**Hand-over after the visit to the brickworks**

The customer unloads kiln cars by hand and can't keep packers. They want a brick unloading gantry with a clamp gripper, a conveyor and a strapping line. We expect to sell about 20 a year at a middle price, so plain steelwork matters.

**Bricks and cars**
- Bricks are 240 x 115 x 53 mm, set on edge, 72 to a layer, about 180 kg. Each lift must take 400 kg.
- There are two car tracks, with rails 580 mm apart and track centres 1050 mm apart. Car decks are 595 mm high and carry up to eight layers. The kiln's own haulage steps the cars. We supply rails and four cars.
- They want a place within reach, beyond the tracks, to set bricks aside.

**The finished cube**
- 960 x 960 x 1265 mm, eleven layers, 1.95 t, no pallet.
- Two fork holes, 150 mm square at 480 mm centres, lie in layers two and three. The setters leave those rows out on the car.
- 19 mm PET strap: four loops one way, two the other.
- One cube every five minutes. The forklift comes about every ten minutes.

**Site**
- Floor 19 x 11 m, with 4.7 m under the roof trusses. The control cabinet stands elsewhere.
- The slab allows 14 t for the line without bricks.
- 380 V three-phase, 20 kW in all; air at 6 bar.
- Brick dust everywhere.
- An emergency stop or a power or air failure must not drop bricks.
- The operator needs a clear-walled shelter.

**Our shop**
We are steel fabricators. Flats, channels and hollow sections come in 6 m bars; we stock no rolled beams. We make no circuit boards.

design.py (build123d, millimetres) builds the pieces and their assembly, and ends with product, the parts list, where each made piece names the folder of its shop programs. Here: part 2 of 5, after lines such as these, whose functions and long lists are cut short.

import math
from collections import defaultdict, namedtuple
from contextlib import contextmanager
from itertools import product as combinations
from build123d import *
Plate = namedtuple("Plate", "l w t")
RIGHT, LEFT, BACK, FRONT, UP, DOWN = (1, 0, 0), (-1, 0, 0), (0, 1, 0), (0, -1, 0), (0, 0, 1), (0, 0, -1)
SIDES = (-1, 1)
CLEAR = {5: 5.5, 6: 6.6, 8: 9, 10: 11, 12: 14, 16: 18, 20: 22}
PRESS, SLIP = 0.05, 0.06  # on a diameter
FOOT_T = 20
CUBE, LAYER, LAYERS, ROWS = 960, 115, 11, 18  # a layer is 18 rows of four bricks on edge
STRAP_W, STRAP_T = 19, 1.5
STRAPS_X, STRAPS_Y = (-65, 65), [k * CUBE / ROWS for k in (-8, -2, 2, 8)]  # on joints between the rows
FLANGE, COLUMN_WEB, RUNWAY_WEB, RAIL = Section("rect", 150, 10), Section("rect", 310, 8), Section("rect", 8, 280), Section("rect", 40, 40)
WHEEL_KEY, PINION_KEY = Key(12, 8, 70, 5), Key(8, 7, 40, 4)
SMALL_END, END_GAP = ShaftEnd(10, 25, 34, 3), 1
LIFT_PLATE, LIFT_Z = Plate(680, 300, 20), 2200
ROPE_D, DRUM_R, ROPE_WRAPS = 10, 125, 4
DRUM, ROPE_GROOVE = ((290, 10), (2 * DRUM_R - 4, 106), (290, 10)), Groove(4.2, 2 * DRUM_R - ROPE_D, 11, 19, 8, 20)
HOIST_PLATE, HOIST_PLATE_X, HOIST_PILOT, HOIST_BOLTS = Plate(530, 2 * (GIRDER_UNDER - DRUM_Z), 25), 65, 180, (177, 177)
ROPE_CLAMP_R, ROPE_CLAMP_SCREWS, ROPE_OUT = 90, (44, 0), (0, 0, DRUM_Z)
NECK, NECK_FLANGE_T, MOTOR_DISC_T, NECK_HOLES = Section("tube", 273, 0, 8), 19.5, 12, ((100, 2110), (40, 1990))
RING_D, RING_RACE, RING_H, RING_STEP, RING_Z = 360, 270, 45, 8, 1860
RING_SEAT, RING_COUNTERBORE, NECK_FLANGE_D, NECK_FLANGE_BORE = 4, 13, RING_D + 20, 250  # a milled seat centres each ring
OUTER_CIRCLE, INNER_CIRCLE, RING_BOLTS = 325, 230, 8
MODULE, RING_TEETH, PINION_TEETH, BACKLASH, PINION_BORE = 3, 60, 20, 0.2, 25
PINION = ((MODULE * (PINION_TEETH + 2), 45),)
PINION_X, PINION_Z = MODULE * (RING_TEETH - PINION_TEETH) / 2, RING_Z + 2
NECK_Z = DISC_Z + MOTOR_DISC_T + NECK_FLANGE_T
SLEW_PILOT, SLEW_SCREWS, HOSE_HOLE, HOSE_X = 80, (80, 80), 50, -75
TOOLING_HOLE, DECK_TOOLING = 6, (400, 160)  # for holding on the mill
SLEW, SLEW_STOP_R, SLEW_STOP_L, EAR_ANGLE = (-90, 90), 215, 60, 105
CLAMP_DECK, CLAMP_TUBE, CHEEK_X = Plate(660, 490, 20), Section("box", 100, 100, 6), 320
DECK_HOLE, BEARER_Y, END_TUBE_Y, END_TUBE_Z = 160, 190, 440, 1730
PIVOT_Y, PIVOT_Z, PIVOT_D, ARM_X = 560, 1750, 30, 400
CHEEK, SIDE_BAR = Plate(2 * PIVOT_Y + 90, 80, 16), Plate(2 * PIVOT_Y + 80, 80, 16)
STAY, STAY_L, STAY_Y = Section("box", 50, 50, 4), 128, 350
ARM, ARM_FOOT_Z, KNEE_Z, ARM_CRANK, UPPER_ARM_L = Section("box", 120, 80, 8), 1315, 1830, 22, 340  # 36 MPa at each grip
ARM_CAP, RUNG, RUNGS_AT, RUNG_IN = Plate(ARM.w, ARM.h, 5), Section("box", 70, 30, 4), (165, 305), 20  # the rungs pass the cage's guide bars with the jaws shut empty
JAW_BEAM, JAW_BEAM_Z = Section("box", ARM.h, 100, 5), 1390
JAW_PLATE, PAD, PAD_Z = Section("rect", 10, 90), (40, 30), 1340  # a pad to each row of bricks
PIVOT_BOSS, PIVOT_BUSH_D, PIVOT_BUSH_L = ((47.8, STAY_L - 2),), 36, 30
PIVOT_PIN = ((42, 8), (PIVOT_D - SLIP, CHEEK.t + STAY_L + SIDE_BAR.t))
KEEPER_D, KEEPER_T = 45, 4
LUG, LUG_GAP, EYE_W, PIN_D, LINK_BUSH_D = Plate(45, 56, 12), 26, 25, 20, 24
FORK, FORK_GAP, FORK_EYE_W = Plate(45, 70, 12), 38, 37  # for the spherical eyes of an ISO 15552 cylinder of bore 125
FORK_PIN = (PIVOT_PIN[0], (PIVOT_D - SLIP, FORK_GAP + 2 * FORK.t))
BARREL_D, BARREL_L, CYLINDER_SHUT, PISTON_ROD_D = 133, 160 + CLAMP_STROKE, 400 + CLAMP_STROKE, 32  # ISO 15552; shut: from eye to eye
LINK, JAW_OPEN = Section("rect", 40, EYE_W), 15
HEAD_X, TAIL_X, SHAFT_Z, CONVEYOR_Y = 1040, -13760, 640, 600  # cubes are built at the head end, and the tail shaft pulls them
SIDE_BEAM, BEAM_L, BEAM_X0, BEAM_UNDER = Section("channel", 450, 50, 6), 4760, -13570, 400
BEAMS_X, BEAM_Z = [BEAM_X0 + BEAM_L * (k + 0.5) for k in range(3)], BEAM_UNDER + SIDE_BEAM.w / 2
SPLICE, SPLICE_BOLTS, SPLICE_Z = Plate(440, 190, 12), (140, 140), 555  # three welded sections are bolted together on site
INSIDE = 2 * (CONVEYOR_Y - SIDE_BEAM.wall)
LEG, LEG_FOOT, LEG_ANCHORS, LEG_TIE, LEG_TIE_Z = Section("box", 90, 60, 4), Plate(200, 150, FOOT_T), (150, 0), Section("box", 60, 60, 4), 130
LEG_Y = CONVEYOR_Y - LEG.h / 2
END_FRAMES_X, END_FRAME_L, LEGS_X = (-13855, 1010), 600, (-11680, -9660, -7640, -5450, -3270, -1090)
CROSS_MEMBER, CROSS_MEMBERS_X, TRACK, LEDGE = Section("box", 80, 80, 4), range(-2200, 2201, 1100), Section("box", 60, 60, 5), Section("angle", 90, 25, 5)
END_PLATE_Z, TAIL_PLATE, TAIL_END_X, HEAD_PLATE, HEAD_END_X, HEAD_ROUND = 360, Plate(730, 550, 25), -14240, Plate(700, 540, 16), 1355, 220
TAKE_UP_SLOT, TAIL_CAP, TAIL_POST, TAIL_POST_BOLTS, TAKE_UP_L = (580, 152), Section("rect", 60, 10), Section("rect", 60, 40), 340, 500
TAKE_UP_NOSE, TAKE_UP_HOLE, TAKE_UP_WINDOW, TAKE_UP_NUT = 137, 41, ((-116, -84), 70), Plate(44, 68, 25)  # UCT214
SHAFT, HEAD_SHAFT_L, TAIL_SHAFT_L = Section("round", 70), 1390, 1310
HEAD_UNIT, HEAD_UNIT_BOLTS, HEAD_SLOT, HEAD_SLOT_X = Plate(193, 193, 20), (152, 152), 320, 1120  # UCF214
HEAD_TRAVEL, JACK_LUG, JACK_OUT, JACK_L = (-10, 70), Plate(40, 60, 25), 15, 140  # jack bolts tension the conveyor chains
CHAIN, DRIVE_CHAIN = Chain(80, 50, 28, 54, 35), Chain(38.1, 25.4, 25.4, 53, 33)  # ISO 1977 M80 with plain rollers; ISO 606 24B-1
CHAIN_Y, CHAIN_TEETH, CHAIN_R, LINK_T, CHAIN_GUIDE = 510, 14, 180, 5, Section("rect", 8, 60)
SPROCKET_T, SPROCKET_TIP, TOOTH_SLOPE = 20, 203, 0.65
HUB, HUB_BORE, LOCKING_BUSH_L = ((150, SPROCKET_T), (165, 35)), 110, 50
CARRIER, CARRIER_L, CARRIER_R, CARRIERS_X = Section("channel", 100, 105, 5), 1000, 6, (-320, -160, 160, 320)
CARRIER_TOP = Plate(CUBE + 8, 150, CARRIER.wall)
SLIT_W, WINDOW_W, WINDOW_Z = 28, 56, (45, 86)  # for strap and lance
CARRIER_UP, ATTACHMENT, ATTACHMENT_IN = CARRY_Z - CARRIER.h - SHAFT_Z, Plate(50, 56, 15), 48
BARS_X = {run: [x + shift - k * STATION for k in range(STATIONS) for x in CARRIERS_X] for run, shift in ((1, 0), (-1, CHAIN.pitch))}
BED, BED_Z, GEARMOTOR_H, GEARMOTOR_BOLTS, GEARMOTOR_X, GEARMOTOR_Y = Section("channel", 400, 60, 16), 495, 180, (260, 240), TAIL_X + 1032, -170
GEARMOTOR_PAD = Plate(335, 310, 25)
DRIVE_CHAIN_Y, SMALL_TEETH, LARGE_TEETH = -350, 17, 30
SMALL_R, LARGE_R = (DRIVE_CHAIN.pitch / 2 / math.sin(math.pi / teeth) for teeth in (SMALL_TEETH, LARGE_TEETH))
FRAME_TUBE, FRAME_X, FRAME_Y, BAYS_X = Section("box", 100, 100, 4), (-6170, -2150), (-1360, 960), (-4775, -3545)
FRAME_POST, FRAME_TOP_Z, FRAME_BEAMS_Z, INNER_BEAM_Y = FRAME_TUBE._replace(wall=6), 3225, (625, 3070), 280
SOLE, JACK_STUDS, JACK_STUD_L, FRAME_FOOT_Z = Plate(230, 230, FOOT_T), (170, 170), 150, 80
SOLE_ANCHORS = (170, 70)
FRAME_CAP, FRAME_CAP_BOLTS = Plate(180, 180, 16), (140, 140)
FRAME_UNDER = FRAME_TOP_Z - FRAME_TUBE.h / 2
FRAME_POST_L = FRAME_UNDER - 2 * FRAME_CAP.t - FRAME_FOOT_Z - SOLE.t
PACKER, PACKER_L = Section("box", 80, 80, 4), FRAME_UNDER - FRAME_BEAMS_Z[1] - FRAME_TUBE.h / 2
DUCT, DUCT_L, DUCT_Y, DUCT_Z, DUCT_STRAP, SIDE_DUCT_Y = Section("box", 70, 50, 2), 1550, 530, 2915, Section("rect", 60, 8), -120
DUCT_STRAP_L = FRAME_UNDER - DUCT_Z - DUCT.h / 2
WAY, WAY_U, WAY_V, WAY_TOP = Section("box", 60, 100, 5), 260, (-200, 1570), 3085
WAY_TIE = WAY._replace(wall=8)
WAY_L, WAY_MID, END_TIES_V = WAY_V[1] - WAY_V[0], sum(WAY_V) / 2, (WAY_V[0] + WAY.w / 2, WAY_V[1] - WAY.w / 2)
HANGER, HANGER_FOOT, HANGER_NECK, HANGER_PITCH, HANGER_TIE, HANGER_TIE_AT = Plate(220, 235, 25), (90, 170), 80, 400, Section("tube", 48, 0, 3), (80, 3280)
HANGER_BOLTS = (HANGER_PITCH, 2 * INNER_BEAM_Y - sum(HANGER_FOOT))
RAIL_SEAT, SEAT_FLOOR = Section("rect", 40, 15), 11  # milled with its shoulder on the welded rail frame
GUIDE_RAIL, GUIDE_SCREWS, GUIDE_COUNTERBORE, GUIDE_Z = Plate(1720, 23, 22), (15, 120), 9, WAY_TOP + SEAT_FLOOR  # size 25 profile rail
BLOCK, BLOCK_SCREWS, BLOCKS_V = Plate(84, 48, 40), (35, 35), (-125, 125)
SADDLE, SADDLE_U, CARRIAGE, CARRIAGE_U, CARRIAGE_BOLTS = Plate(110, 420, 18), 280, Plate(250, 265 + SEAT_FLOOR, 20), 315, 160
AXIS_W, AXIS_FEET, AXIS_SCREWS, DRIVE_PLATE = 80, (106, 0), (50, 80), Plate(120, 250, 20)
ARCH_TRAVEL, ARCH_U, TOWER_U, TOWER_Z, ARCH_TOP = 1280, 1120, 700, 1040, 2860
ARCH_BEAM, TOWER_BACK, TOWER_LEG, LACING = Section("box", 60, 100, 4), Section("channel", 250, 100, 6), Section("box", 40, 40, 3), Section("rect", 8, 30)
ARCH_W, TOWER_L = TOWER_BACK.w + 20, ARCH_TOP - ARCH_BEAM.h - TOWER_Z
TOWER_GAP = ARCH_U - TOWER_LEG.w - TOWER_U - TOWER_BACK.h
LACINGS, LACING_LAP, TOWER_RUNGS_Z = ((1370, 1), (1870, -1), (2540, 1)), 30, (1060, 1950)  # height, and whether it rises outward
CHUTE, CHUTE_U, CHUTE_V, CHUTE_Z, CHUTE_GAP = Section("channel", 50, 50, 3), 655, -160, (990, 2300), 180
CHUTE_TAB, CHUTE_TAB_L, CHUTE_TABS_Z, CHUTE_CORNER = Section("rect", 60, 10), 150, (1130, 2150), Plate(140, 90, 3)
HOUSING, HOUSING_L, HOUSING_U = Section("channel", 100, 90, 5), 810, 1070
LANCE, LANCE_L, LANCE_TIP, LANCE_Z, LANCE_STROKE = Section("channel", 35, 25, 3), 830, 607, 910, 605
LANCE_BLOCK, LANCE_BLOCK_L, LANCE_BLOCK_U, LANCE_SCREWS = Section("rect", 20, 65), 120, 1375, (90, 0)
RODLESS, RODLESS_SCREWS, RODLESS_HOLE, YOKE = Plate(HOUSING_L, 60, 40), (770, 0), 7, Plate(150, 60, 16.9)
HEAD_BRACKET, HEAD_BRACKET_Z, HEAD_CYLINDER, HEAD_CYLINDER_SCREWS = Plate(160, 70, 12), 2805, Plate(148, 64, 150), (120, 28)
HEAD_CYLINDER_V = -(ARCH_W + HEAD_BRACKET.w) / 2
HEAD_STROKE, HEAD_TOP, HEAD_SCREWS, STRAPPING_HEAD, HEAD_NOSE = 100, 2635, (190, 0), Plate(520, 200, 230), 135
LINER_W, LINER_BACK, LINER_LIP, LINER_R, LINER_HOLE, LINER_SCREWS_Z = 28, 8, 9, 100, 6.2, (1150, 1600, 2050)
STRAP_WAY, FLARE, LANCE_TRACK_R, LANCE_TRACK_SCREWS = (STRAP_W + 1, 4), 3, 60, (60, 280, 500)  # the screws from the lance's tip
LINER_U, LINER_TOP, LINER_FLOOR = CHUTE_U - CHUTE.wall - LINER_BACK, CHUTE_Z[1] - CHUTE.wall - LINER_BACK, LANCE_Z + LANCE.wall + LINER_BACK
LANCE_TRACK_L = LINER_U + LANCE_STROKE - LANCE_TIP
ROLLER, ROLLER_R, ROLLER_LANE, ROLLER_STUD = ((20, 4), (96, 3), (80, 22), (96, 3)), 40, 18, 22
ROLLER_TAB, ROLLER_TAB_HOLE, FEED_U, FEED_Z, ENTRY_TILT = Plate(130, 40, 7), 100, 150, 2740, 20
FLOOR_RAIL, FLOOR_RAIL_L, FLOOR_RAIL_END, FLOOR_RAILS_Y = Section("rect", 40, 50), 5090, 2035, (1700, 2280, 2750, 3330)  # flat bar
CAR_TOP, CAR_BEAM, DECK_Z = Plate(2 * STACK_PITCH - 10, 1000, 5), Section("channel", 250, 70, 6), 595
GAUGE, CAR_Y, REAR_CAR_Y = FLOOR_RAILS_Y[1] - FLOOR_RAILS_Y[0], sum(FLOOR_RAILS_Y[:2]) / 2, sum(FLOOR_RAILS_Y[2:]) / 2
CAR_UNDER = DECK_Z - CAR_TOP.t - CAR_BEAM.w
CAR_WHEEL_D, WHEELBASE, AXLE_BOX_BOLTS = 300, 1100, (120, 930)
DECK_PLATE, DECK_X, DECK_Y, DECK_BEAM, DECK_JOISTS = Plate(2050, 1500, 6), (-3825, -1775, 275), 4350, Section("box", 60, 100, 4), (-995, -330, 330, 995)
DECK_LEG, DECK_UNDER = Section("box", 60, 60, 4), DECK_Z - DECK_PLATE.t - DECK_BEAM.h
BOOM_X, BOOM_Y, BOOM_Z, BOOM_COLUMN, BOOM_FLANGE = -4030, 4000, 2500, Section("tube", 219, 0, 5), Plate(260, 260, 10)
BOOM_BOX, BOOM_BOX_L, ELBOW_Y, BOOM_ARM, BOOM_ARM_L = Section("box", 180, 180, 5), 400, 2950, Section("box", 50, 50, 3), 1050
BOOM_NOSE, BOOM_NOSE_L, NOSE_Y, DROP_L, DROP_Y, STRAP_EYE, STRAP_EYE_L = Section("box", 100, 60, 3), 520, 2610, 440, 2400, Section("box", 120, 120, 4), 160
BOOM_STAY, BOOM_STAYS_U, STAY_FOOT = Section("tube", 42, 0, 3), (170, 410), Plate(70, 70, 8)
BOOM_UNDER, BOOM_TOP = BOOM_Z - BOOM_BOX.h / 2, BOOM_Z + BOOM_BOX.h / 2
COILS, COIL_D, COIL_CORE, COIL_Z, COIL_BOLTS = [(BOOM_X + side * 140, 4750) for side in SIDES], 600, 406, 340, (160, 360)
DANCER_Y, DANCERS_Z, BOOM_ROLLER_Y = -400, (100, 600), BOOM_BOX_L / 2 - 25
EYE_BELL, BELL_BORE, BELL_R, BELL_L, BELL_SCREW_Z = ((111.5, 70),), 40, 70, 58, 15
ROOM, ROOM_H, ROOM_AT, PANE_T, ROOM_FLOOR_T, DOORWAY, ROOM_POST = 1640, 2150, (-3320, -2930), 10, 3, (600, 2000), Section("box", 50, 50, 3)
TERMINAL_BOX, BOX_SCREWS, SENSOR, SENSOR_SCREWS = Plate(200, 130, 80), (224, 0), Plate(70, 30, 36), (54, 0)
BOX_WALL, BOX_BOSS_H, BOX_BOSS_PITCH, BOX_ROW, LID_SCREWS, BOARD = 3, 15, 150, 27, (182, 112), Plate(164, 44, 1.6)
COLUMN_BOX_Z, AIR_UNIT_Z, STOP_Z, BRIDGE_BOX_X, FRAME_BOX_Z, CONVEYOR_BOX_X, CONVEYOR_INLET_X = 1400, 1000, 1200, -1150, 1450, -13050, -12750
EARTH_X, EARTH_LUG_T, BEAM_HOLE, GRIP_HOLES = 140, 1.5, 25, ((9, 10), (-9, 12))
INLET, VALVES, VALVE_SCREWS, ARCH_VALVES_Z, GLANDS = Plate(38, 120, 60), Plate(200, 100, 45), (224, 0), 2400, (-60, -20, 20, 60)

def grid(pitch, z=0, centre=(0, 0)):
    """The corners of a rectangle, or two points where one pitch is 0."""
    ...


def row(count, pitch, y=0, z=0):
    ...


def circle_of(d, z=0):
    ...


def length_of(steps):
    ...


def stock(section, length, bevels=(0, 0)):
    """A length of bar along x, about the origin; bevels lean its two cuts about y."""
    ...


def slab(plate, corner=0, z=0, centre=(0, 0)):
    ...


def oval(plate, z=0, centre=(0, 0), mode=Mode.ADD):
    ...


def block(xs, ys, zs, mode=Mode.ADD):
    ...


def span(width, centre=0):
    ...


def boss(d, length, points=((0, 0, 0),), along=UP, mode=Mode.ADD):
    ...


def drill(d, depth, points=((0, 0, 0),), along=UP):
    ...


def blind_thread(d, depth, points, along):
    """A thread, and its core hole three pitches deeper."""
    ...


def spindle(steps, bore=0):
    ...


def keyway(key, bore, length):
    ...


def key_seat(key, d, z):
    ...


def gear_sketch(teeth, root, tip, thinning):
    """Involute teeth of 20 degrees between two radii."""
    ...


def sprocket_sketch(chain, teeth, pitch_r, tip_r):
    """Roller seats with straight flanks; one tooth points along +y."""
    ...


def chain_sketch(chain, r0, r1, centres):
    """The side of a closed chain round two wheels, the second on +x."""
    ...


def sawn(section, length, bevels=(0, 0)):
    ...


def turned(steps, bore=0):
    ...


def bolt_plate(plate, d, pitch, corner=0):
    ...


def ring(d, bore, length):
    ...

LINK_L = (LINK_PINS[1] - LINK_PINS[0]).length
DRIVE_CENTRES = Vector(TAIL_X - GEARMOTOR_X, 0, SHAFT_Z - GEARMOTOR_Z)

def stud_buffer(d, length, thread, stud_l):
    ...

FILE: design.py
def make_rope_drum():
    """Its right-hand groove runs out into a relief at each flange; floor and flanks are straight."""
    groove, flange_t = ROPE_GROOVE, DRUM[0][1]
    half, rise = groove.floor / 2, (DRUM[1][0] - groove.root) / 2 + 0.2
    with BuildPart() as one_turn:
        with BuildLine():
            Helix(groove.lead, groove.lead, groove.root / 2)
        with BuildSketch(Plane.XZ), Locations((groove.root / 2, 0)):
            Polygon((0, -half), (rise, -half - rise), (rise, half + rise), (0, half), align=None)
        sweep(is_frenet=True)
    with BuildPart() as drum:
        spindle(DRUM, HUB_BORE)
        with BuildSketch(Plane.XZ), Locations(*[(groove.root / 2 - 0.5, z) for z in (flange_t, length_of(DRUM) - flange_t - groove.relief)]):
            Rectangle(ROPE_D, groove.relief, align=Align.MIN)
        revolve(axis=Axis.Z, mode=Mode.SUBTRACT)
        for k in range(groove.turns):
            with Locations((0, 0, groove.start + k * groove.lead)):
                add(one_turn.part, mode=Mode.SUBTRACT)
        blind_thread(10, 18, grid(ROPE_CLAMP_SCREWS, 0, (0, ROPE_CLAMP_R)), UP)
        drill(ROPE_D + 2, flange_t, [(0, DRUM_R + 2, 0)])
    return drum.part


def make_rope_clamp():
    with BuildPart() as clamp:
        slab(Plate(70, 30, 16), 5)
        block(span(ROPE_D), span(30), (0, ROPE_D - 1), Mode.SUBTRACT)
        drill(CLEAR[10], 16, grid(ROPE_CLAMP_SCREWS))
    return clamp.part


def geared_servo(frame, motor, gearbox_l, motor_l, pilot, shaft, thread, screws):
    """A servo motor on a planetary gearbox, standing on its flange."""
    with BuildPart() as case:
        slab(Plate(frame, frame, 2.5 * thread), thread)
        boss(frame - 6, gearbox_l)
        slab(Plate(motor, motor, motor_l * 0.8), motor / 8, gearbox_l)
        boss(motor * 0.7, gearbox_l + motor_l)
        boss(pilot, 5, along=DOWN)
        boss(26, motor / 2 + 18, [(0, 0, gearbox_l + motor_l * 0.6)], LEFT)
        drill(shaft + 10.2, 35, [(0, 0, -5)])
        drill(thread, 2.2 * thread, grid(screws))
    return case.part


def keyed_output(d, length, collar, key, end):
    """A gearbox's output from its free end: the keyed seat, then the collar that runs in the case."""
    with BuildPart() as shaft:
        spindle(((d - SLIP / 2, length), (d + 10, collar)))
        drill(d, END_GAP)
        drill(end.thread, END_GAP + end.depth)
        key_seat(key, d, length / 2)
    return shaft.part


def plain_output(length, collar):
    """An output that takes a locking bush."""
    return turned(((SHAFT.w, length), (SHAFT.w + 10, collar)))


def make_end_washer(end):
    return ring(end.washer_d, CLEAR[end.thread], end.washer_t)


def make_hoist_servo():
    return geared_servo(220, 180, 200, 265, HOIST_PILOT, SHAFT.w, 16, HOIST_BOLTS)


def make_hoist_servo_output():
    return plain_output(105, 49)


# ---------------------------------------------------------------- Slew


def make_neck():
    """A hand hole reaches the servo's plug, and with the vent under it lets the heat out."""
    with BuildPart() as neck:
        stock(NECK, LIFT_Z - NECK_Z)
        for d, z in NECK_HOLES:
            drill(d, NECK.w / 2, [(z - (LIFT_Z + NECK_Z) / 2, 0, 0)])
    return neck.part


def make_neck_flange():
    """Plate of 20, ground flat after welding."""
    with BuildPart() as flange:
        boss(NECK_FLANGE_D, NECK_FLANGE_T)
        drill(NECK_FLANGE_BORE, NECK_FLANGE_T)
        drill(12, NECK_FLANGE_T, circle_of(OUTER_CIRCLE))
    return flange.part


def ear_holes():
    return [tuple((Rot(0, 0, side * EAR_ANGLE) * Pos(0, -r)).position) for side in SIDES for r in span(RAIL.w / 2, SLEW_STOP_R)]


def make_slew_motor_disc():
    """Underside up. The ring's seat and the servo's pilot are milled in one set-up, and so set the gears' centres."""
    thick = MOTOR_DISC_T + RING_SEAT
    with BuildPart() as disc:
        boss(NECK_FLANGE_D, thick)
        with Locations(*[Rot(0, 0, side * EAR_ANGLE) * Pos(0, RAIL.w / 2 - SLEW_STOP_R, thick / 2) for side in SIDES]):
            Box(RAIL.w, 2 * RAIL.w, thick)  # ears, which meet the stop just past the range
        drill(TOOLING_HOLE, thick, ear_holes())
        drill(RING_D + SLIP, RING_SEAT, [(0, 0, MOTOR_DISC_T)])
        drill(CLEAR[12], MOTOR_DISC_T, circle_of(OUTER_CIRCLE))
        drill(SLEW_PILOT + SLIP, MOTOR_DISC_T, [(PINION_X, 0, 0)])
        drill(CLEAR[6], MOTOR_DISC_T, grid(SLEW_SCREWS, 0, (PINION_X, 0)))
        drill(HOSE_HOLE, MOTOR_DISC_T, [(HOSE_X / 2, 0, 0)])
    return disc.part


def make_slew_stop():
    return sawn(RAIL, SLEW_STOP_L)


def make_slew_pinion():
    pitch = MODULE * PINION_TEETH / 2
    with BuildPart() as pinion:
        spindle(PINION, PINION_BORE)
        extrude(gear_sketch(PINION_TEETH, pitch - 1.25 * MODULE, pitch + 1.1 * MODULE, BACKLASH), amount=length_of(PINION), dir=UP, mode=Mode.INTERSECT)
        keyway(PINION_KEY, PINION_BORE, length_of(PINION))
    return pinion.part


def make_slewing_outer_ring():
    with BuildPart() as outer:
        spindle(((RING_D, RING_H),), RING_RACE + 0.1)
        drill(CLEAR[12], RING_H, circle_of(OUTER_CIRCLE))
        drill(20, RING_COUNTERBORE, circle_of(OUTER_CIRCLE))
    return outer.part


def make_slewing_gear_ring():
    pitch = MODULE * RING_TEETH / 2
    with BuildPart() as inner:
        boss(RING_RACE, RING_H)
        extrude(gear_sketch(RING_TEETH, pitch - 0.8 * MODULE, pitch + 1.25 * MODULE, -BACKLASH), amount=RING_H, dir=UP, mode=Mode.SUBTRACT)
        drill(12, 30, circle_of(INNER_CIRCLE))
    return inner.part


def make_slew_servo():
    return geared_servo(100, 80, 90, 140, SLEW_PILOT, PINION_BORE, 6, SLEW_SCREWS)


def make_slew_servo_output():
    return keyed_output(PINION_BORE, length_of(PINION), 47, PINION_KEY, SMALL_END)


# ---------------------------------------------------------------- Clamp


def make_clamp_deck():
    with BuildPart() as deck:
        slab(CLAMP_DECK, 20)
        drill(DECK_HOLE, CLAMP_DECK.t)
        drill(TOOLING_HOLE, CLAMP_DECK.t, grid(DECK_TOOLING))
        drill(RING_RACE + SLIP, RING_SEAT, [(0, 0, CLAMP_DECK.t)], DOWN)
        drill(CLEAR[12], CLAMP_DECK.t, circle_of(INNER_CIRCLE))
    return deck.part


def make_clamp_bearer():
    return sawn(CLAMP_TUBE, 2 * CHEEK_X)


def make_clamp_end_tube():
    with BuildPart() as tube:
        stock(CLAMP_TUBE, 2 * CHEEK_X)
        drill(6, CLAMP_TUBE.wall, grid(VALVE_SCREWS, CLAMP_TUBE.h / 2), DOWN)
    return tube.part


def make_clamp_cheek():
    """About the middle between the pivots."""
    end, top, shoulder = CHEEK.l / 2, RING_Z - CLAMP_DECK.t - PIVOT_Z, CLAMP_DECK.w / 2 + 15
    half = [(end - 50, -CHEEK.w), (end, -30), (end, 45), (shoulder + 100, 45), (shoulder, top)]
    with BuildPart() as cheek:
        with BuildSketch():
            Polygon(*half, *[(-y, z) for y, z in reversed(half)], align=None)
        extrude(amount=CHEEK.t)
        drill(PIVOT_D, CHEEK.t, grid((2 * PIVOT_Y, 0)))
    return cheek.part


def make_clamp_stay():
    return sawn(STAY, STAY_L)


def make_clamp_side_bar():
    with BuildPart() as bar:
        oval(SIDE_BAR)
        drill(PIVOT_D, SIDE_BAR.t, grid((2 * PIVOT_Y, 0)))
    return bar.part


def make_lower_jaw_arm():
    with BuildPart() as arm:
        stock(ARM, KNEE_Z - ARM_FOOT_Z, (0, -ARM_CRANK / 2))
        drill(PIVOT_BOSS[0][0] + 0.2, ARM.w, [(PIVOT_Z - (KNEE_Z + ARM_FOOT_Z) / 2, -ARM.w / 2, 0)], BACK)
    return arm.part


def make_upper_jaw_arm():
    return sawn(ARM, UPPER_ARM_L, (ARM_CRANK / 2, 0))


def make_arm_cap():
    with BuildPart() as cap:
        slab(ARM_CAP, 2 * ARM.wall)
    return cap.part


def make_jaw_rung():
    return sawn(RUNG, 2 * ARM_X - ARM.w)


def make_jaw_beam():
    return sawn(JAW_BEAM, 2 * ARM_X - ARM.w)


def pad_studs():
    return row(ROWS, CUBE / ROWS, JAW_PLATE.w / 2, PAD_Z - ARM_FOOT_Z - JAW_PLATE.h / 2)


def make_jaw_plate():
    with BuildPart() as plate:
        stock(JAW_PLATE, CUBE)
        drill(8, JAW_PLATE.w, pad_studs(), FRONT)
    return plate.part


def make_jaw_pad():
    """Each gives 7 under its 600 N, so that a row 6 shorter than the rest still gets 340 N."""
    return stud_buffer(*PAD, 8, JAW_PLATE.w - 1)


def make_pivot_boss():
    return turned(PIVOT_BOSS, PIVOT_BUSH_D)


def make_pivot_bush():
    return ring(PIVOT_BUSH_D + PRESS, PIVOT_D + SLIP, PIVOT_BUSH_L)


def headed_pin(steps):
    with BuildPart() as pin:
        spindle(steps)
        blind_thread(12, 24, [(0, 0, length_of(steps))], DOWN)
    return pin.part


def make_pivot_pin():
    return headed_pin(PIVOT_PIN)


def make_fork_pin():
    return headed_pin(FORK_PIN)


def make_pin_keeper():
    return ring(KEEPER_D, CLEAR[12], KEEPER_T)


def welded_lug(plate, d):
    """About its pin; the welded edge lies toward -x."""
    with BuildPart() as lug:
        with BuildSketch():
            Circle(plate.w / 2)
            Rectangle(plate.l, plate.w, align=(Align.MAX, Align.CENTER))
        extrude(amount=plate.t)
        drill(d, plate.t)
    return lug.part


def make_clevis_lug():
    return welded_lug(LUG, PIN_D)


def make_cylinder_lug():
    return welded_lug(FORK, PIVOT_D)


def make_jaw_link():
    with BuildPart() as link:
        stock(LINK, round(LINK_L) + 50)
        drill(LINK_BUSH_D, LINK.h, grid((LINK_L, 0), -LINK.h / 2))
    return link.part


def make_link_bush():
    return ring(LINK_BUSH_D + PRESS, PIN_D, LINK.h)


def make_shoulder_screw():
    with BuildPart() as screw:
        boss(30, 14)
        boss(PIN_D - SLIP, LUG_GAP + 2 * LUG.t, along=DOWN)
        boss(16, LUG_GAP + 2 * LUG.t + 22, along=DOWN)
        hexagon(10, 8, 6, Mode.SUBTRACT)
    return screw.part


def cylinder_eye():
    """The eye at the origin of a barrel or rod that runs along z."""
    boss(FORK.w, FORK_EYE_W, [(-FORK_EYE_W / 2, 0, 0)], RIGHT)
    block(span(FORK_EYE_W), span(40), (0, 50))
    drill(PIVOT_D, FORK_EYE_W, [(-FORK_EYE_W / 2, 0, 0)], RIGHT)


def make_clamp_cylinder():
    with BuildPart() as barrel:
        cylinder_eye()
        boss(BARREL_D - 2, BARREL_L, [(0, 0, 50)])
        boss(BARREL_D + 2, 40, [(0, 0, 50), (0, 0, BARREL_L + 10)])
        boss(22, BARREL_D / 2 + 16, [(0, 0, 70), (0, 0, BARREL_L + 30)], FRONT)  # G1/2 ports with pilot check valves
        drill(PISTON_ROD_D + 0.1, BARREL_L - 20, [(0, 0, 70)])
    return barrel.part


def make_clamp_cylinder_rod():
    with BuildPart() as rod:
        cylinder_eye()
        hexagon(41, 80, 45)
        boss(PISTON_ROD_D, CYLINDER_SHUT - 130, [(0, 0, 50)])
    return rod.part


# ---------------------------------------------------------------- Conveyor


def make_leg_foot():
    return bolt_plate(LEG_FOOT, CLEAR[16], LEG_ANCHORS, 10)


def make_conveyor_leg():
    return sawn(LEG, BEAM_UNDER - FOOT_T)


def make_leg_tie():
    return sawn(LEG_TIE, 2 * LEG_Y - LEG.h)


def make_end_frame_tie():
    return sawn(LEG_TIE, END_FRAME_L - LEG.w)


def splice_holes(length, y=0, z=0):
    """Four bolts near each end of a length."""
    return [point for x in span(length - SPLICE.l / 2) for point in grid(SPLICE_BOLTS, z, (x, y))]


def beam_stock():
    """Its y points down."""
    stock(SIDE_BEAM, BEAM_L)
    drill(CLEAR[12], SIDE_BEAM.wall, splice_holes(BEAM_L, BEAM_Z - SPLICE_Z))


def make_side_beam():
    with BuildPart() as beam:
        beam_stock()
    return beam.part


def make_splice_plate():
    with BuildPart() as plate:
        slab(SPLICE, 10)
        drill(12, SPLICE.t, splice_holes(SPLICE.l))
    return plate.part


def make_wired_side_beam():
    """The rear beam at the tail end, which carries the terminal box and the supply inlet."""
    with BuildPart() as beam:
        beam_stock()
        drill(6, SIDE_BEAM.wall, grid(BOX_SCREWS, 0, (BEAMS_X[0] - CONVEYOR_BOX_X, 0)))
        drill(6, SIDE_BEAM.wall, grid(SENSOR_SCREWS, 0, (BEAMS_X[0] - CONVEYOR_INLET_X, 0)))
        drill(BEAM_HOLE, SIDE_BEAM.wall, [(BEAMS_X[0] - CONVEYOR_BOX_X, 0, 0)])
        drill(6, SIDE_BEAM.wall, [(BEAMS_X[0] - CONVEYOR_BOX_X - EARTH_X, 0, 0)])
    return beam.part


def make_cross_member():
    return sawn(CROSS_MEMBER, INSIDE)


def make_chain_track():
    return sawn(TRACK, BEAM_L)


def make_chain_guide():
    return sawn(CHAIN_GUIDE, BEAM_L)


def make_return_ledge():
    return sawn(LEDGE, BEAM_L)


def make_motor_bed():
    return sawn(BED, INSIDE)


def make_gearmotor_pad():
    return bolt_plate(GEARMOTOR_PAD, 16, GEARMOTOR_BOLTS, 10)


def make_head_plate():
    """About the head shaft."""
    with BuildPart() as plate:
        with BuildSketch() as outline:
            with Locations((HEAD_END_X - HEAD_X, END_PLATE_Z - SHAFT_Z)):
                Rectangle(HEAD_PLATE.l, HEAD_PLATE.w, align=(Align.MAX, Align.MIN))
            fillet(outline.vertices().group_by(Axis.Y)[-1].sort_by(Axis.X)[-1], HEAD_ROUND)
        extrude(amount=HEAD_PLATE.t)
        oval(Plate(HEAD_SLOT, SHAFT.w + 10, HEAD_PLATE.t), centre=(HEAD_SLOT_X - HEAD_X, 0), mode=Mode.SUBTRACT)
        for x, y, _ in grid(HEAD_UNIT_BOLTS, 0, (sum(HEAD_TRAVEL) / 2, 0)):
            oval(Plate(CLEAR[16] + HEAD_TRAVEL[1] - HEAD_TRAVEL[0], CLEAR[16], HEAD_PLATE.t), centre=(x, y), mode=Mode.SUBTRACT)
    return plate.part


def make_jack_lug():
    """About its bolt; the welded edge lies toward -x."""
    with BuildPart() as lug:
        slab(JACK_LUG, centre=(JACK_LUG.l / 2 - JACK_OUT, 0))
        drill(16, JACK_LUG.t)
    return lug.part


def make_tail_plate():
    """About the mouth of the take-up slot."""
    with BuildPart() as plate:
        slab(TAIL_PLATE, centre=(TAIL_PLATE.l / 2, END_PLATE_Z + TAIL_PLATE.w / 2 - SHAFT_Z))
        block((0, TAKE_UP_SLOT[0]), span(TAKE_UP_SLOT[1]), (0, TAIL_PLATE.t), Mode.SUBTRACT)
        blind_thread(10, 18, grid((0, TAIL_POST_BOLTS), TAIL_PLATE.t / 2), RIGHT)
    return plate.part


def make_tail_cap():
    return sawn(TAIL_CAP, TAIL_PLATE.l)


def make_tail_post():
    with BuildPart() as post:
        stock(TAIL_POST, TAIL_PLATE.w)
        drill(CLEAR[20], TAIL_POST.h, [(0, 0, -TAIL_POST.h / 2)])
        drill(CLEAR[10], TAIL_POST.h, grid((TAIL_POST_BOLTS, 0), -TAIL_POST.h / 2))
    return post.part


def make_head_shaft():
    return sawn(SHAFT, HEAD_SHAFT_L)  # bright bar h9


def make_tail_shaft():
    return sawn(SHAFT, TAIL_SHAFT_L)  # bright bar h9, quenched and tempered


def make_conveyor_sprocket():
    with BuildPart() as wheel:
        extrude(sprocket_sketch(CHAIN, CHAIN_TEETH, CHAIN_R, SPROCKET_TIP), amount=SPROCKET_T)
        drill(HUB[0][0] + 0.4, SPROCKET_T)
    return wheel.part


def hub_sprocket(teeth, pitch_r):
    with BuildPart() as wheel:
        extrude(sprocket_sketch(DRIVE_CHAIN, teeth, pitch_r, pitch_r + 10), amount=SPROCKET_T)
        boss(HUB[1][0], length_of(HUB))
        drill(HUB_BORE, length_of(HUB))
    return wheel.part


def make_drive_sprocket():
    return hub_sprocket(LARGE_TEETH, LARGE_R)


def make_sprocket_hub():
    return turned(HUB, HUB_BORE)


def make_locking_bush():
    """Drawn tight, without its cones and screws."""
    return ring(HUB_BORE, SHAFT.w, LOCKING_BUSH_L)


def make_motor_sprocket():
    return hub_sprocket(SMALL_TEETH, SMALL_R)


def make_conveyor_gearmotor():
    """On its feet, with the output toward -y."""
    with BuildPart() as case:
        slab(Plate(310, 290, 20), 15)
        block(span(210), span(280), (20, GEARMOTOR_H))
        for d, y, length in ((220, -140, 280), (250, 140, 20), (200, 160, 260), (222, 420, 130)):
            boss(d, length, [(0, y, GEARMOTOR_H)], BACK)
        block((-150, -90), (220, 340), span(110, GEARMOTOR_H))
        drill(SHAFT.w + 10.2, 30, [(0, -140, GEARMOTOR_H)], BACK)
        drill(CLEAR[16], 20, grid(GEARMOTOR_BOLTS))
    return case.part


def make_conveyor_gearmotor_output():
    return plain_output(75, 39)


def make_drive_chain():
    """Its links are drawn as two bands and the rollers of the free runs."""
    centres, inside = DRIVE_CENTRES.length, DRIVE_CHAIN.inside
    with BuildPart() as chain:
        extrude(chain_sketch(DRIVE_CHAIN, SMALL_R, LARGE_R, centres), amount=DRIVE_CHAIN.w / 2, both=True)
        block(span(3 * centres), span(4 * LARGE_R), span(inside), Mode.SUBTRACT)
        runs = [k * DRIVE_CHAIN.pitch for k in range(3, int(centres / DRIVE_CHAIN.pitch) - 2)]
        boss(DRIVE_CHAIN.roller, inside + 2, [(x, side * (SMALL_R + (LARGE_R - SMALL_R) * x / centres), -inside / 2 - 1) for x in runs for side in SIDES])
    return chain.part


def attachment_holes(run, hand):
    return [(x - TAIL_X, run * CARRIER_UP, hand * ATTACHMENT_IN) for x in BARS_X[run]]


def chain_run(run, hand, spared):
    """Inner links, rollers and attachments of the upper (1) or lower (-1) run; x counts from the tail shaft, and hand is the inboard side in z."""
    level, inner = run * CHAIN_R, hand * CHAIN.inside / 2
    rollers = [(k + 0.5) * CHAIN.pitch for k in range(spared, (HEAD_X - TAIL_X) // CHAIN.pitch - spared)]
    for z in span(CHAIN.inside + LINK_T):
        block((rollers[0] - 20, rollers[-1] + 20), span(CHAIN.h, level), span(LINK_T, z))
    for x, top, _ in attachment_holes(run, hand):
        block(span(ATTACHMENT.l, x), (level, top), (inner, inner + hand * LINK_T))
        block(span(ATTACHMENT.l, x), (top - run * ATTACHMENT.t, top), (inner, inner + hand * ATTACHMENT.w))
    drill(10, ATTACHMENT.t, attachment_holes(run, hand), (0, -run, 0))
    boss(CHAIN.roller, CHAIN.inside, [(x, level, -CHAIN.inside / 2) for x in rollers])


def make_conveyor_chain(hand):
    """The closed chain, with its outer links as two bands."""
    centres = HEAD_X - TAIL_X
    with BuildPart() as chain:
        extrude(chain_sketch(CHAIN, CHAIN_R, CHAIN_R, centres), amount=CHAIN.w / 2, both=True)
        block(span(3 * centres), span(4 * CHAIN_R), span(CHAIN.inside), Mode.SUBTRACT)
        block(span(3 * centres), (0, 2 * CHAIN_R), span(CHAIN.inside + 2 * LINK_T + 0.2), Mode.SUBTRACT)
        chain_run(-1, hand, 2)
    return chain.part


def make_carrying_chain_run(hand):
    """The links of the same chain that move with the loaded carriers."""
    with BuildPart() as links:
        chain_run(1, hand, -1)
    return links.part


def trough_sketch(plane, width, height):
    """A folded U, with its floor on the origin."""
    with BuildSketch(plane) as sketch:
        with Locations((0, height)):
            RectangleRounded(width, 2 * height, CARRIER_R + CARRIER.wall)
            RectangleRounded(width - 2 * CARRIER.wall, 2 * (height - CARRIER.wall), CARRIER_R, mode=Mode.SUBTRACT)
            Rectangle(width, height, align=(Align.CENTER, Align.MIN), mode=Mode.SUBTRACT)
    return sketch.sketch


def make_carrier_bar():
    """A folded hat section with its ends turned up; the lances pass through its windows, and the straps rise through the slits."""
    bend = CARRIER_R + CARRIER.wall
    with BuildPart() as bar:
        with BuildSketch(Plane.YZ):
            with Locations(*[(side * (CARRIER.w - CARRIER.wall), 0) for side in SIDES]):
                RectangleRounded(CARRIER.w, 2 * CARRIER.h, bend)
                RectangleRounded(CARRIER.w - 2 * CARRIER.wall, 2 * (CARRIER.h - CARRIER.wall), CARRIER_R, mode=Mode.SUBTRACT)
            with Locations((0, CARRIER.h)):
                Rectangle(CARRIER_TOP.w, 2 * bend, mode=Mode.INTERSECT)
        extrude(amount=CARRIER_TOP.l / 2, both=True)
        extrude(trough_sketch(Plane.YZ, CARRIER.w, CARRIER.h - bend), amount=CARRIER_TOP.l / 2, both=True)
        extrude(trough_sketch(Plane.XZ, CARRIER_L, CARRIER.h - CARRIER.wall), amount=CARRIER.w / 2 - bend, both=True)
        for y in STRAPS_Y:
            block(span(SLIT_W, y), span(CARRIER_TOP.w), (WINDOW_Z[1], CARRIER.h), Mode.SUBTRACT)
            block(span(WINDOW_W, y), span(CARRIER.w), WINDOW_Z, Mode.SUBTRACT)
        drill(CLEAR[10], CARRIER.wall, grid((2 * (CHAIN_Y - ATTACHMENT_IN), 0)))
    return bar.part


def make_head_bearing_housing():
    with BuildPart() as housing:
        slab(HEAD_UNIT, 20)
        boss(155, 52)
        drill(90.1, 52)
        drill(CLEAR[16], HEAD_UNIT.t, grid(HEAD_UNIT_BOLTS))
    return housing.part


def make_head_bearing_insert():
    return ring(90, SHAFT.w, 74)


def make_take_up_housing():
    """UCT214, with the screw's cored hole and the window for its nut toward -x."""
    with BuildPart() as housing:
        block((-TAKE_UP_NOSE, 87), span(167), span(44))
        boss(146, 70, [(0, 0, -35)])
        for side in SIDES:
            block(span(300), (side * (TAKE_UP_SLOT[1] / 2 - 0.1), side * 90), span(TAIL_PLATE.t + 1), Mode.SUBTRACT)
        drill(90.1, 70, [(0, 0, -35)])
        drill(TAKE_UP_HOLE, TAKE_UP_NOSE + TAKE_UP_WINDOW[0][0], [(-TAKE_UP_NOSE, 0, 0)], RIGHT)
        block(TAKE_UP_WINDOW[0], span(TAKE_UP_WINDOW[1]), span(44), Mode.SUBTRACT)
    return housing.part


def make_take_up_nut():
    """It lies in the housing's window; the take-up screws tension the drive chain."""
    return bolt_plate(TAKE_UP_NUT, 20, (0, 0), 3)


def make_take_up_insert():
    return ring(90, SHAFT.w, 74)


# ---------------------------------------------------------------- Strapping frame


def make_sole_plate():
    with BuildPart() as plate:
        slab(SOLE, 10)
        drill(20, SOLE.t, grid(JACK_STUDS))
        drill(CLEAR[16], SOLE.t, grid(SOLE_ANCHORS))
    return plate.part


def make_frame_foot():
    return bolt_plate(SOLE, CLEAR[20], JACK_STUDS, 10)


def make_frame_post():
    with BuildPart() as post:
        stock(FRAME_POST, FRAME_POST_L)
        for z, pitch in ((FRAME_BOX_Z, BOX_SCREWS), (STOP_Z, SENSOR_SCREWS), (AIR_UNIT_Z, SENSOR_SCREWS), (FRAME_BOX_Z + EARTH_X, (0, 0))):
            drill(6, FRAME_POST.wall, grid(pitch, FRAME_TUBE.h / 2, (z - FRAME_FOOT_Z - SOLE.t - FRAME_POST_L / 2, 0)), DOWN)
    return post.part


def make_post_cap():
    return bolt_plate(FRAME_CAP, 12, FRAME_CAP_BOLTS, 8)


def make_frame_pad():
    return bolt_plate(FRAME_CAP, CLEAR[12], FRAME_CAP_BOLTS, 8)


def make_frame_tie():
    return sawn(FRAME_TUBE, FRAME_X[1] - FRAME_X[0] - FRAME_TUBE.w)


def make_frame_packer():
    return sawn(PACKER, PACKER_L)


def make_frame_long_beam():
    return sawn(FRAME_TUBE, FRAME_X[1] - FRAME_X[0] + FRAME_TUBE.w)


def make_frame_cross_beam():
    return sawn(FRAME_TUBE, FRAME_Y[1] - FRAME_Y[0] - FRAME_TUBE.w)


def make_frame_inner_beam():
    return sawn(FRAME_TUBE, BAYS_X[0] - FRAME_X[0] - FRAME_TUBE.w)


def make_cable_duct():
    return sawn(DUCT, DUCT_L)


def make_duct_strap():
    return sawn(DUCT_STRAP, DUCT_STRAP_L)


def make_hanger():
    """A cradle for an inner beam; its foot stands inboard, clear of the carriages."""
    half, (toe, heel) = HANGER.l / 2, HANGER_FOOT
    with BuildPart() as hanger:
        with BuildSketch():
            Polygon((toe, 0), (heel, 0), (heel, HANGER_NECK), (half, 2 * HANGER_NECK), (half, HANGER.w), (-half, HANGER.w), (-half, HANGER_NECK), (toe, HANGER_NECK), align=None)
            with Locations((0, FRAME_UNDER - WAY_TOP)):
                Rectangle(FRAME_TUBE.w + 0.6, HANGER.w, align=(Align.CENTER, Align.MIN), mode=Mode.SUBTRACT)
        extrude(amount=HANGER.t)
        blind_thread(12, 24, [((toe + heel) / 2, 0, HANGER.t / 2)], BACK)
    return hanger.part


def make_hanger_tie():
    return sawn(HANGER_TIE, HANGER_PITCH - HANGER.t)


def make_way_beam():
    return sawn(WAY, WAY_L)


def make_rail_seat():
    with BuildPart() as seat:
        stock(RAIL_SEAT, GUIDE_RAIL.l)
        block(span(GUIDE_RAIL.l), (-RAIL_SEAT.w / 2, GUIDE_RAIL.w / 2), (SEAT_FLOOR - RAIL_SEAT.h / 2, RAIL_SEAT.h / 2), Mode.SUBTRACT)
        drill(6, SEAT_FLOOR, row(*GUIDE_SCREWS, z=-RAIL_SEAT.h / 2))
    return seat.part


def make_way_tie():
    with BuildPart() as tie:
        stock(WAY_TIE, 2 * WAY_U - WAY.w)
        drill(8, WAY_TIE.wall, grid(AXIS_FEET, -WAY.h / 2))
        for pitch in HANGER_BOLTS:
            drill(CLEAR[12], WAY.h, grid((pitch, 0), -WAY.h / 2))
    return tie.part


def make_profile_rail():
    """Screwed at every second hole; the others are left out."""
    with BuildPart() as rail:
        slab(GUIDE_RAIL)
        drill(7, GUIDE_RAIL.t, row(*GUIDE_SCREWS))
        drill(11, GUIDE_COUNTERBORE, row(*GUIDE_SCREWS, z=GUIDE_RAIL.t), DOWN)
    return rail.part

def make_rail_block():
    with BuildPart() as piece:
        block(span(BLOCK.l), span(BLOCK.w), (5.5, BLOCK.t))
        block(span(BLOCK.l), span(GUIDE_RAIL.w + 0.1), (0, GUIDE_RAIL.t + 0.05), Mode.SUBTRACT)
        drill(6, 8, grid(BLOCK_SCREWS, BLOCK.t), DOWN)
    return piece.part


def make_traverse_axis():
    """Hangs by its top face; the servo is folded back beside the far end."""
    with BuildPart() as body:
        block(span(AXIS_W), WAY_V, (-AXIS_W, 0))
        for v in END_TIES_V:
            slab(Plate(130, 40, 12), 5, -12, (0, v))
            drill(CLEAR[8], 12, grid(AXIS_FEET, -12, (0, v)))
        block((0, 135), (WAY_V[1] - 120, WAY_V[1] - 75), (-84, -2))
        block((52, 132), (WAY_V[1] - 280, WAY_V[1] - 120), (-83, -3))
    return body.part


def make_traverse_slider():
    with BuildPart() as slider:
        slab(Plate(AXIS_W, 160, WAY_TOP - WAY.h - AXIS_W - ARCH_TOP - DRIVE_PLATE.t - 0.1), 5)
        drill(8, 18, grid(AXIS_SCREWS))
    return slider.part


# ---------------------------------------------------------------- Arches


def make_arch_beam():
    return sawn(ARCH_BEAM, 2 * ARCH_U)


def make_arch_beam_end():
    return sawn(ARCH_BEAM, ARCH_W - 2 * ARCH_BEAM.w)


def make_tower_back():
    with BuildPart() as back:
        stock(TOWER_BACK, TOWER_L)
        drill(6, TOWER_BACK.wall, grid(VALVE_SCREWS, 0, (ARCH_VALVES_Z - TOWER_Z - TOWER_L / 2, 0)))
    return back.part


def make_tower_leg():
    return sawn(TOWER_LEG, TOWER_L)


def make_tower_sill():
    return sawn(TOWER_LEG, TOWER_GAP)


def make_tower_rung():
    return sawn(TOWER_LEG, TOWER_BACK.w - 2 * TOWER_LEG.w)


def make_tower_lacing():
    return sawn(LACING, (TOWER_GAP + 2 * LACING_LAP) * math.sqrt(2), (45, 45))


def make_carriage_plate():
    with BuildPart() as plate:
        slab(CARRIAGE)
        with BuildSketch():
            RectangleRounded(CARRIAGE.l - 110, CARRIAGE.w - 130, 20)
        extrude(amount=CARRIAGE.t, mode=Mode.SUBTRACT)
        blind_thread(10, 18, grid((CARRIAGE_BOLTS, 0), CARRIAGE.t / 2, (0, CARRIAGE.w / 2)), FRONT)
    return plate.part


def make_saddle():
    with BuildPart() as saddle:
        slab(SADDLE, 15)
        for v in BLOCKS_V:
            drill(CLEAR[6], SADDLE.t, grid(BLOCK_SCREWS, 0, (WAY_U - SADDLE_U, v)))
        drill(CLEAR[10], SADDLE.t, grid((0, CARRIAGE_BOLTS), 0, (CARRIAGE_U - SADDLE_U, 0)))
    return saddle.part


def make_drive_plate():
    return bolt_plate(DRIVE_PLATE, CLEAR[8], AXIS_SCREWS, 8)


def make_head_bracket():
    return bolt_plate(HEAD_BRACKET, CLEAR[8], HEAD_CYLINDER_SCREWS)


def make_chute_tab():
    return sawn(CHUTE_TAB, CHUTE_TAB_L)


def liner_screws():
    return [(z - sum(CHUTE_Z) / 2, 0, 0) for z in LINER_SCREWS_Z]


def make_side_chute():
    with BuildPart() as chute:
        stock(CHUTE, CHUTE_Z[1] - CHUTE_Z[0], (0, -45))
        drill(LINER_HOLE, CHUTE.wall, liner_screws())
    return chute.part


def track(radius, across, down):
    """Lipped track about the corner of its floor, with legs along -x and -y; both mouths are flared, so that no step faces the strap."""
    width, depth = STRAP_WAY

    def band(outer, inner):
        with BuildSketch() as sketch, Locations((-across, -down)):
            for grow, mode in ((outer, Mode.ADD), (inner, Mode.SUBTRACT)):
                RectangleRounded(2 * (across + grow), 2 * (down + grow), radius + grow, mode=mode)
        return sketch.sketch

    extrude(band(LINER_BACK, -LINER_LIP), amount=LINER_W / 2, both=True)
    extrude(band(0, -depth), amount=width / 2, both=True, mode=Mode.SUBTRACT)
    extrude(band(-1, -LINER_LIP - 1), amount=width / 4, both=True, mode=Mode.SUBTRACT)  # the strap pulls out between the lips
    block((-across, radius), (-down, radius), span(2 * LINER_W), Mode.INTERSECT)
    for at, inward in (((-across, -depth / 2, 0), RIGHT), ((-depth / 2, -down, 0), BACK)):
        with BuildSketch(Plane(at, x_dir=UP, z_dir=inward)) as mouth:
            Rectangle(width + 2 * FLARE, depth + 2 * FLARE)
        extrude(mouth.sketch, amount=5 * FLARE, taper=15, mode=Mode.SUBTRACT)


def track_screws():
    return [(LINER_BACK, z - LINER_TOP, 0) for z in LINER_SCREWS_Z]


def lance_track_screws():
    return [(u - LANCE_TRACK_L, LINER_BACK, 0) for u in LANCE_TRACK_SCREWS]


def make_strap_track():
    """From the head round a corner and down one side."""
    with BuildPart() as liner:
        track(LINER_R, LINER_U - CHUTE_GAP, LINER_TOP - CHUTE_Z[0])
        drill(5, LINER_BACK, track_screws(), LEFT)
    return liner.part


def make_lance_track():
    """It rides in the lance; at the end of the stroke its bend stands under the side track."""
    with BuildPart() as liner:
        track(LANCE_TRACK_R, LANCE_TRACK_L, CHUTE_Z[0] - 2 - LINER_FLOOR)
        drill(5, LINER_BACK, lance_track_screws(), FRONT)
    return liner.part


def make_roller_tab():
    """About its hole; the welded end lies toward -x."""
    with BuildPart() as tab:
        slab(ROLLER_TAB, centre=(ROLLER_TAB.l / 2 - ROLLER_TAB_HOLE, 0))
        drill(CLEAR[10], ROLLER_TAB.t)
    return tab.part


def make_strap_roller():
    """Roller and stud as one piece."""
    with BuildPart() as roller:
        spindle(ROLLER)
        boss(10, ROLLER_STUD, along=DOWN)
    return roller.part


def make_top_chute():
    return sawn(CHUTE, CHUTE_U - CHUTE_GAP, (0, -45))


def make_chute_corner():
    with BuildPart() as corner:
        block((0, CHUTE_CORNER.l), (0, CHUTE_CORNER.l), (0, CHUTE_CORNER.t))
        drill(2 * CHUTE_CORNER.w, CHUTE_CORNER.t, [(CHUTE_CORNER.l, CHUTE_CORNER.l, 0)])
    return corner.part


def make_lance_housing():
    with BuildPart() as housing:
        stock(HOUSING, HOUSING_L)
        drill(RODLESS_HOLE, HOUSING.wall, grid(RODLESS_SCREWS))
    return housing.part


def make_lance():
    with BuildPart() as lance:
        stock(LANCE, LANCE_L)
        drill(CLEAR[5], LANCE.wall, [(u - LANCE_L / 2, 0, 0) for u in LANCE_TRACK_SCREWS])
        drill(CLEAR[6], LANCE.wall, grid(LANCE_SCREWS, 0, (LANCE_BLOCK_U - LANCE_TIP - LANCE_L / 2, 0)))
    return lance.part


def make_lance_spacer():
    with BuildPart() as spacer:
        stock(LANCE_BLOCK, LANCE_BLOCK_L)
        drill(CLEAR[6], LANCE_BLOCK.h, grid(LANCE_SCREWS, -LANCE_BLOCK.h / 2))
    return spacer.part


def make_lance_cylinder():
    with BuildPart() as barrel:
        slab(RODLESS)
        chamfer(barrel.edges().filter_by(Axis.X), 4)
        drill(6, 14, grid(RODLESS_SCREWS))
    return barrel.part


def make_lance_cylinder_yoke():
    with BuildPart() as yoke:
        slab(YOKE, 4)
        drill(6, 15, grid(LANCE_SCREWS))
    return yoke.part


def make_head_cylinder():
    """Hangs by its top face."""
    with BuildPart() as body:
        slab(HEAD_CYLINDER, 5, -HEAD_CYLINDER.t)
        drill(20.1, HEAD_CYLINDER.t - 8, [(x, 0, -HEAD_CYLINDER.t) for x in (-40, 0, 40)])
        drill(8, 18, grid(HEAD_CYLINDER_SCREWS), DOWN)
    return body.part


def make_head_cylinder_rod():
    with BuildPart() as rod:
        slab(Plate(220, HEAD_CYLINDER.w, 16), 5)
        boss(20, 160, [(x, 0, 0) for x in (-40, 0, 40)])
        drill(CLEAR[10], 16, grid(HEAD_SCREWS))
    return rod.part


def make_strapping_head():
    """Hangs by its top face: housing, sealing nose, and on the front the feed wheel and the motor."""
    face, under = -STRAPPING_HEAD.w / 2, -STRAPPING_HEAD.t
    with BuildPart() as head:
        block(span(STRAPPING_HEAD.l), span(STRAPPING_HEAD.w), (under, 0))
        fillet(head.edges().filter_by(Axis.Y), 60)
        block(span(2 * CHUTE_GAP - 10), span(70), (under - HEAD_NOSE, under))
        block(span(2 * CHUTE_GAP), span(STRAP_W + 2), (under - HEAD_NOSE, LINER_TOP - HEAD_TOP), Mode.SUBTRACT)
        boss(220, 30, [(-140, face, under / 2)], FRONT)
        boss(170, 60, [(120, face, under / 2)], FRONT)
        drill(36, 20, [(x - 140, face - 30, z + under / 2) for x, z, _ in [(0, 0, 0), *circle_of(160)]], BACK)
        drill(10, 20, grid(HEAD_SCREWS, 0, (0, HEAD_CYLINDER_V - CHUTE_V)), DOWN)
    return head.part


# ---------------------------------------------------------------- Rails, cars, deck, strap boom and room


def make_floor_rail():
    return sawn(FLOOR_RAIL, FLOOR_RAIL_L)


def make_car_side():
    with BuildPart() as side:
        stock(CAR_BEAM, CAR_TOP.l)
        for x in span(WHEELBASE):
            drill(CLEAR[10], CAR_BEAM.wall, grid((AXLE_BOX_BOLTS[0], 0), (CAR_TOP.w - AXLE_BOX_BOLTS[1]) / 2, (x, -CAR_BEAM.w / 2)), BACK)
    return side.part


def make_car_cross_beam():
    return sawn(CAR_BEAM, CAR_TOP.w - 2 * CAR_BEAM.h)


def panel(plate):
    with BuildPart() as piece:
        slab(plate)
    return piece.part


def make_car_top():
    return panel(CAR_TOP)


def make_car_wheelset():
    """About its axle."""
    top = CAR_UNDER - FLOOR_RAIL.h - CAR_WHEEL_D / 2
    with BuildPart() as wheelset:
        for side in SIDES:
            out, box = (0, side, 0), span(60, side * AXLE_BOX_BOLTS[1] / 2)
            boss(55, AXLE_BOX_BOLTS[1] / 2, along=out)
            boss(CAR_WHEEL_D, 60, [(0, side * (GAUGE / 2 - 25), 0)], out)
            boss(CAR_WHEEL_D + 40, 15, [(0, side * (GAUGE / 2 - 40), 0)], out)
            block(span(90), box, (-45, top))
            block(span(150), box, (top - 14, top))
        drill(CLEAR[10], 14, grid(AXLE_BOX_BOLTS, top - 14))
    return wheelset.part


def make_deck_leg():
    return sawn(DECK_LEG, DECK_UNDER - FOOT_T)


def make_deck_joist():
    return sawn(DECK_BEAM, DECK_PLATE.w - 2 * DECK_BEAM.w)


def make_deck_edge():
    return sawn(DECK_BEAM, DECK_PLATE.l)


def make_deck_plate():
    return panel(DECK_PLATE)


def make_coil_deck_plate():
    with BuildPart() as plate:
        slab(DECK_PLATE)
        for x, y in COILS:
            drill(CLEAR[10], DECK_PLATE.t, grid(COIL_BOLTS, 0, (x - DECK_X[0], y - DECK_Y)))
    return plate.part


def make_boom_flange():
    with BuildPart() as flange:
        slab(BOOM_FLANGE, 40)
    return flange.part


def make_boom_column():
    return sawn(BOOM_COLUMN, BOOM_UNDER - DECK_Z - 2 * BOOM_FLANGE.t)


def make_boom_box():
    with BuildPart() as box:
        stock(BOOM_BOX, BOOM_BOX_L)
        drill(CLEAR[10], BOOM_BOX.w, [(BOOM_ROLLER_Y, -BOOM_BOX.w / 2, 0)], BACK)
    return box.part


def make_boom_arm():
    return sawn(BOOM_ARM, BOOM_ARM_L)


def make_boom_bracket():
    return sawn(BOOM_NOSE, BOOM_NOSE_L)


def make_boom_stay():
    return sawn(BOOM_STAY, BOOM_TOP - DECK_Z - STAY_FOOT.t)


def make_stay_foot():
    return panel(STAY_FOOT)


def make_boom_drop():
    return sawn(BOOM_ARM, DROP_L)


def make_strap_eye():
    with BuildPart() as eye:
        stock(STRAP_EYE, STRAP_EYE_L)
        drill(CLEAR[6], STRAP_EYE.w, row(2, STRAP_EYE_L - 2 * (length_of(EYE_BELL) - BELL_SCREW_Z), -STRAP_EYE.w / 2), BACK)
    return eye.part


def make_eye_bell():
    """It rounds a mouth of the eye, so that the straps may leave it toward either arch."""
    length, r = length_of(EYE_BELL), EYE_BELL[0][0] / 2
    with BuildPart() as bell:
        spindle(EYE_BELL, BELL_BORE)
        with BuildSketch(Plane.XZ), Locations((0, length - BELL_L)):
            Rectangle(r, BELL_L, align=Align.MIN)
            with Locations((BELL_BORE / 2 + BELL_R, 0)):
                Circle(BELL_R, mode=Mode.SUBTRACT)
        revolve(axis=Axis.Z, mode=Mode.SUBTRACT)
        for side in SIDES:
            blind_thread(6, 18, [(side * r, 0, BELL_SCREW_Z)], (-side, 0, 0))
    return bell.part


def make_strap_dispenser():
    """Stand, spindle, coil and the accumulator's two banks of pulleys as one piece."""
    with BuildPart() as stand:
        slab(Plate(260, 660, 14), 15, centre=(0, -130))
        block((100, 130), span(40, DANCER_Y), (14, DANCERS_Z[1] + 30))
        boss(20, 140, [(-20, DANCER_Y, z) for z in DANCERS_Z], RIGHT)
        boss(120, 90, [(-15, DANCER_Y, z) for z in DANCERS_Z], RIGHT)
        block((100, 130), span(80), (14, COIL_Z + 40))
        boss(COIL_D, 170, [(-85, 0, COIL_Z)], RIGHT)
        drill(COIL_CORE, 60, [(-85, 0, COIL_Z)], RIGHT)
        boss(60, 190, [(-85, 0, COIL_Z)], RIGHT)
        drill(CLEAR[10], 14, grid(COIL_BOLTS))
    return stand.part


def make_room_floor():
    return panel(Plate(ROOM, ROOM, ROOM_FLOOR_T))


def make_room_post():
    return sawn(ROOM_POST, ROOM_H)


def make_room_wall():
    return panel(Plate(ROOM - PANE_T, ROOM_H, PANE_T))


def make_room_door_wall():
    with BuildPart() as wall:
        slab(Plate(ROOM - PANE_T, ROOM_H, PANE_T))
        block(span(DOORWAY[0], ROOM / 4), (-ROOM_H / 2, DOORWAY[1] - ROOM_H / 2), (0, PANE_T), Mode.SUBTRACT)
    return wall.part


def make_room_roof():
    return panel(Plate(ROOM, ROOM, PANE_T))


# ---------------------------------------------------------------- Electrics and air


def device(size, screws):
    """A housing on a base with two screw ears."""
    slab(Plate(screws[0] + 16, min(size.w, 30), 6), 3)
    slab(Plate(min(size.l, screws[0] - 16), size.w, size.t), 5)
    drill(CLEAR[6], 6, grid(screws))


def make_terminal_box():
    """Cables plug into keyed sockets and air passes through bulkhead couplings; eight of them are drawn."""
    with BuildPart() as box:
        device(TERMINAL_BOX, BOX_SCREWS)
        boss(28, TERMINAL_BOX.w + 40, [(x, -TERMINAL_BOX.w / 2 - 20, TERMINAL_BOX.t / 2) for x in GLANDS], BACK)
        block(span(TERMINAL_BOX.l - 2 * BOX_WALL), span(TERMINAL_BOX.w - 2 * BOX_WALL), (BOX_WALL, TERMINAL_BOX.t), Mode.SUBTRACT)
        for pitch, top in ((LID_SCREWS, TERMINAL_BOX.t), ((BOX_BOSS_PITCH, 2 * BOX_ROW), BOX_BOSS_H)):
            with Locations(*grid(pitch, top / 2)):
                Box(13, 13, top)
            drill(5, 12, grid(pitch, top), DOWN)
    return box.part


def make_terminal_box_lid():
    return bolt_plate(TERMINAL_BOX._replace(t=BOX_WALL), CLEAR[5], LID_SCREWS, 5)


def make_terminal_strip():
    with BuildPart() as strip:
        slab(BOARD._replace(w=35))
        with Locations((0, 0, BOARD.t)), GridLocations(8.2, 0, 17, 1):
            Box(7.6, 42, 58, align=(Align.CENTER, Align.CENTER, Align.MIN))
        drill(CLEAR[5], BOARD.t, grid((BOX_BOSS_PITCH, 0)))
    return strip.part


def make_remote_io_board():
    with BuildPart() as board:
        slab(BOARD, 2)
        block(span(120), (8, 20), (BOARD.t, 16))  # input terminals
        block((35, 56), (-18, -2), (BOARD.t, 15))  # bus socket
        block(span(14), (-17, -3), (BOARD.t, 3))  # controller
        drill(CLEAR[5], BOARD.t, grid((BOX_BOSS_PITCH, 0)))
    return board.part
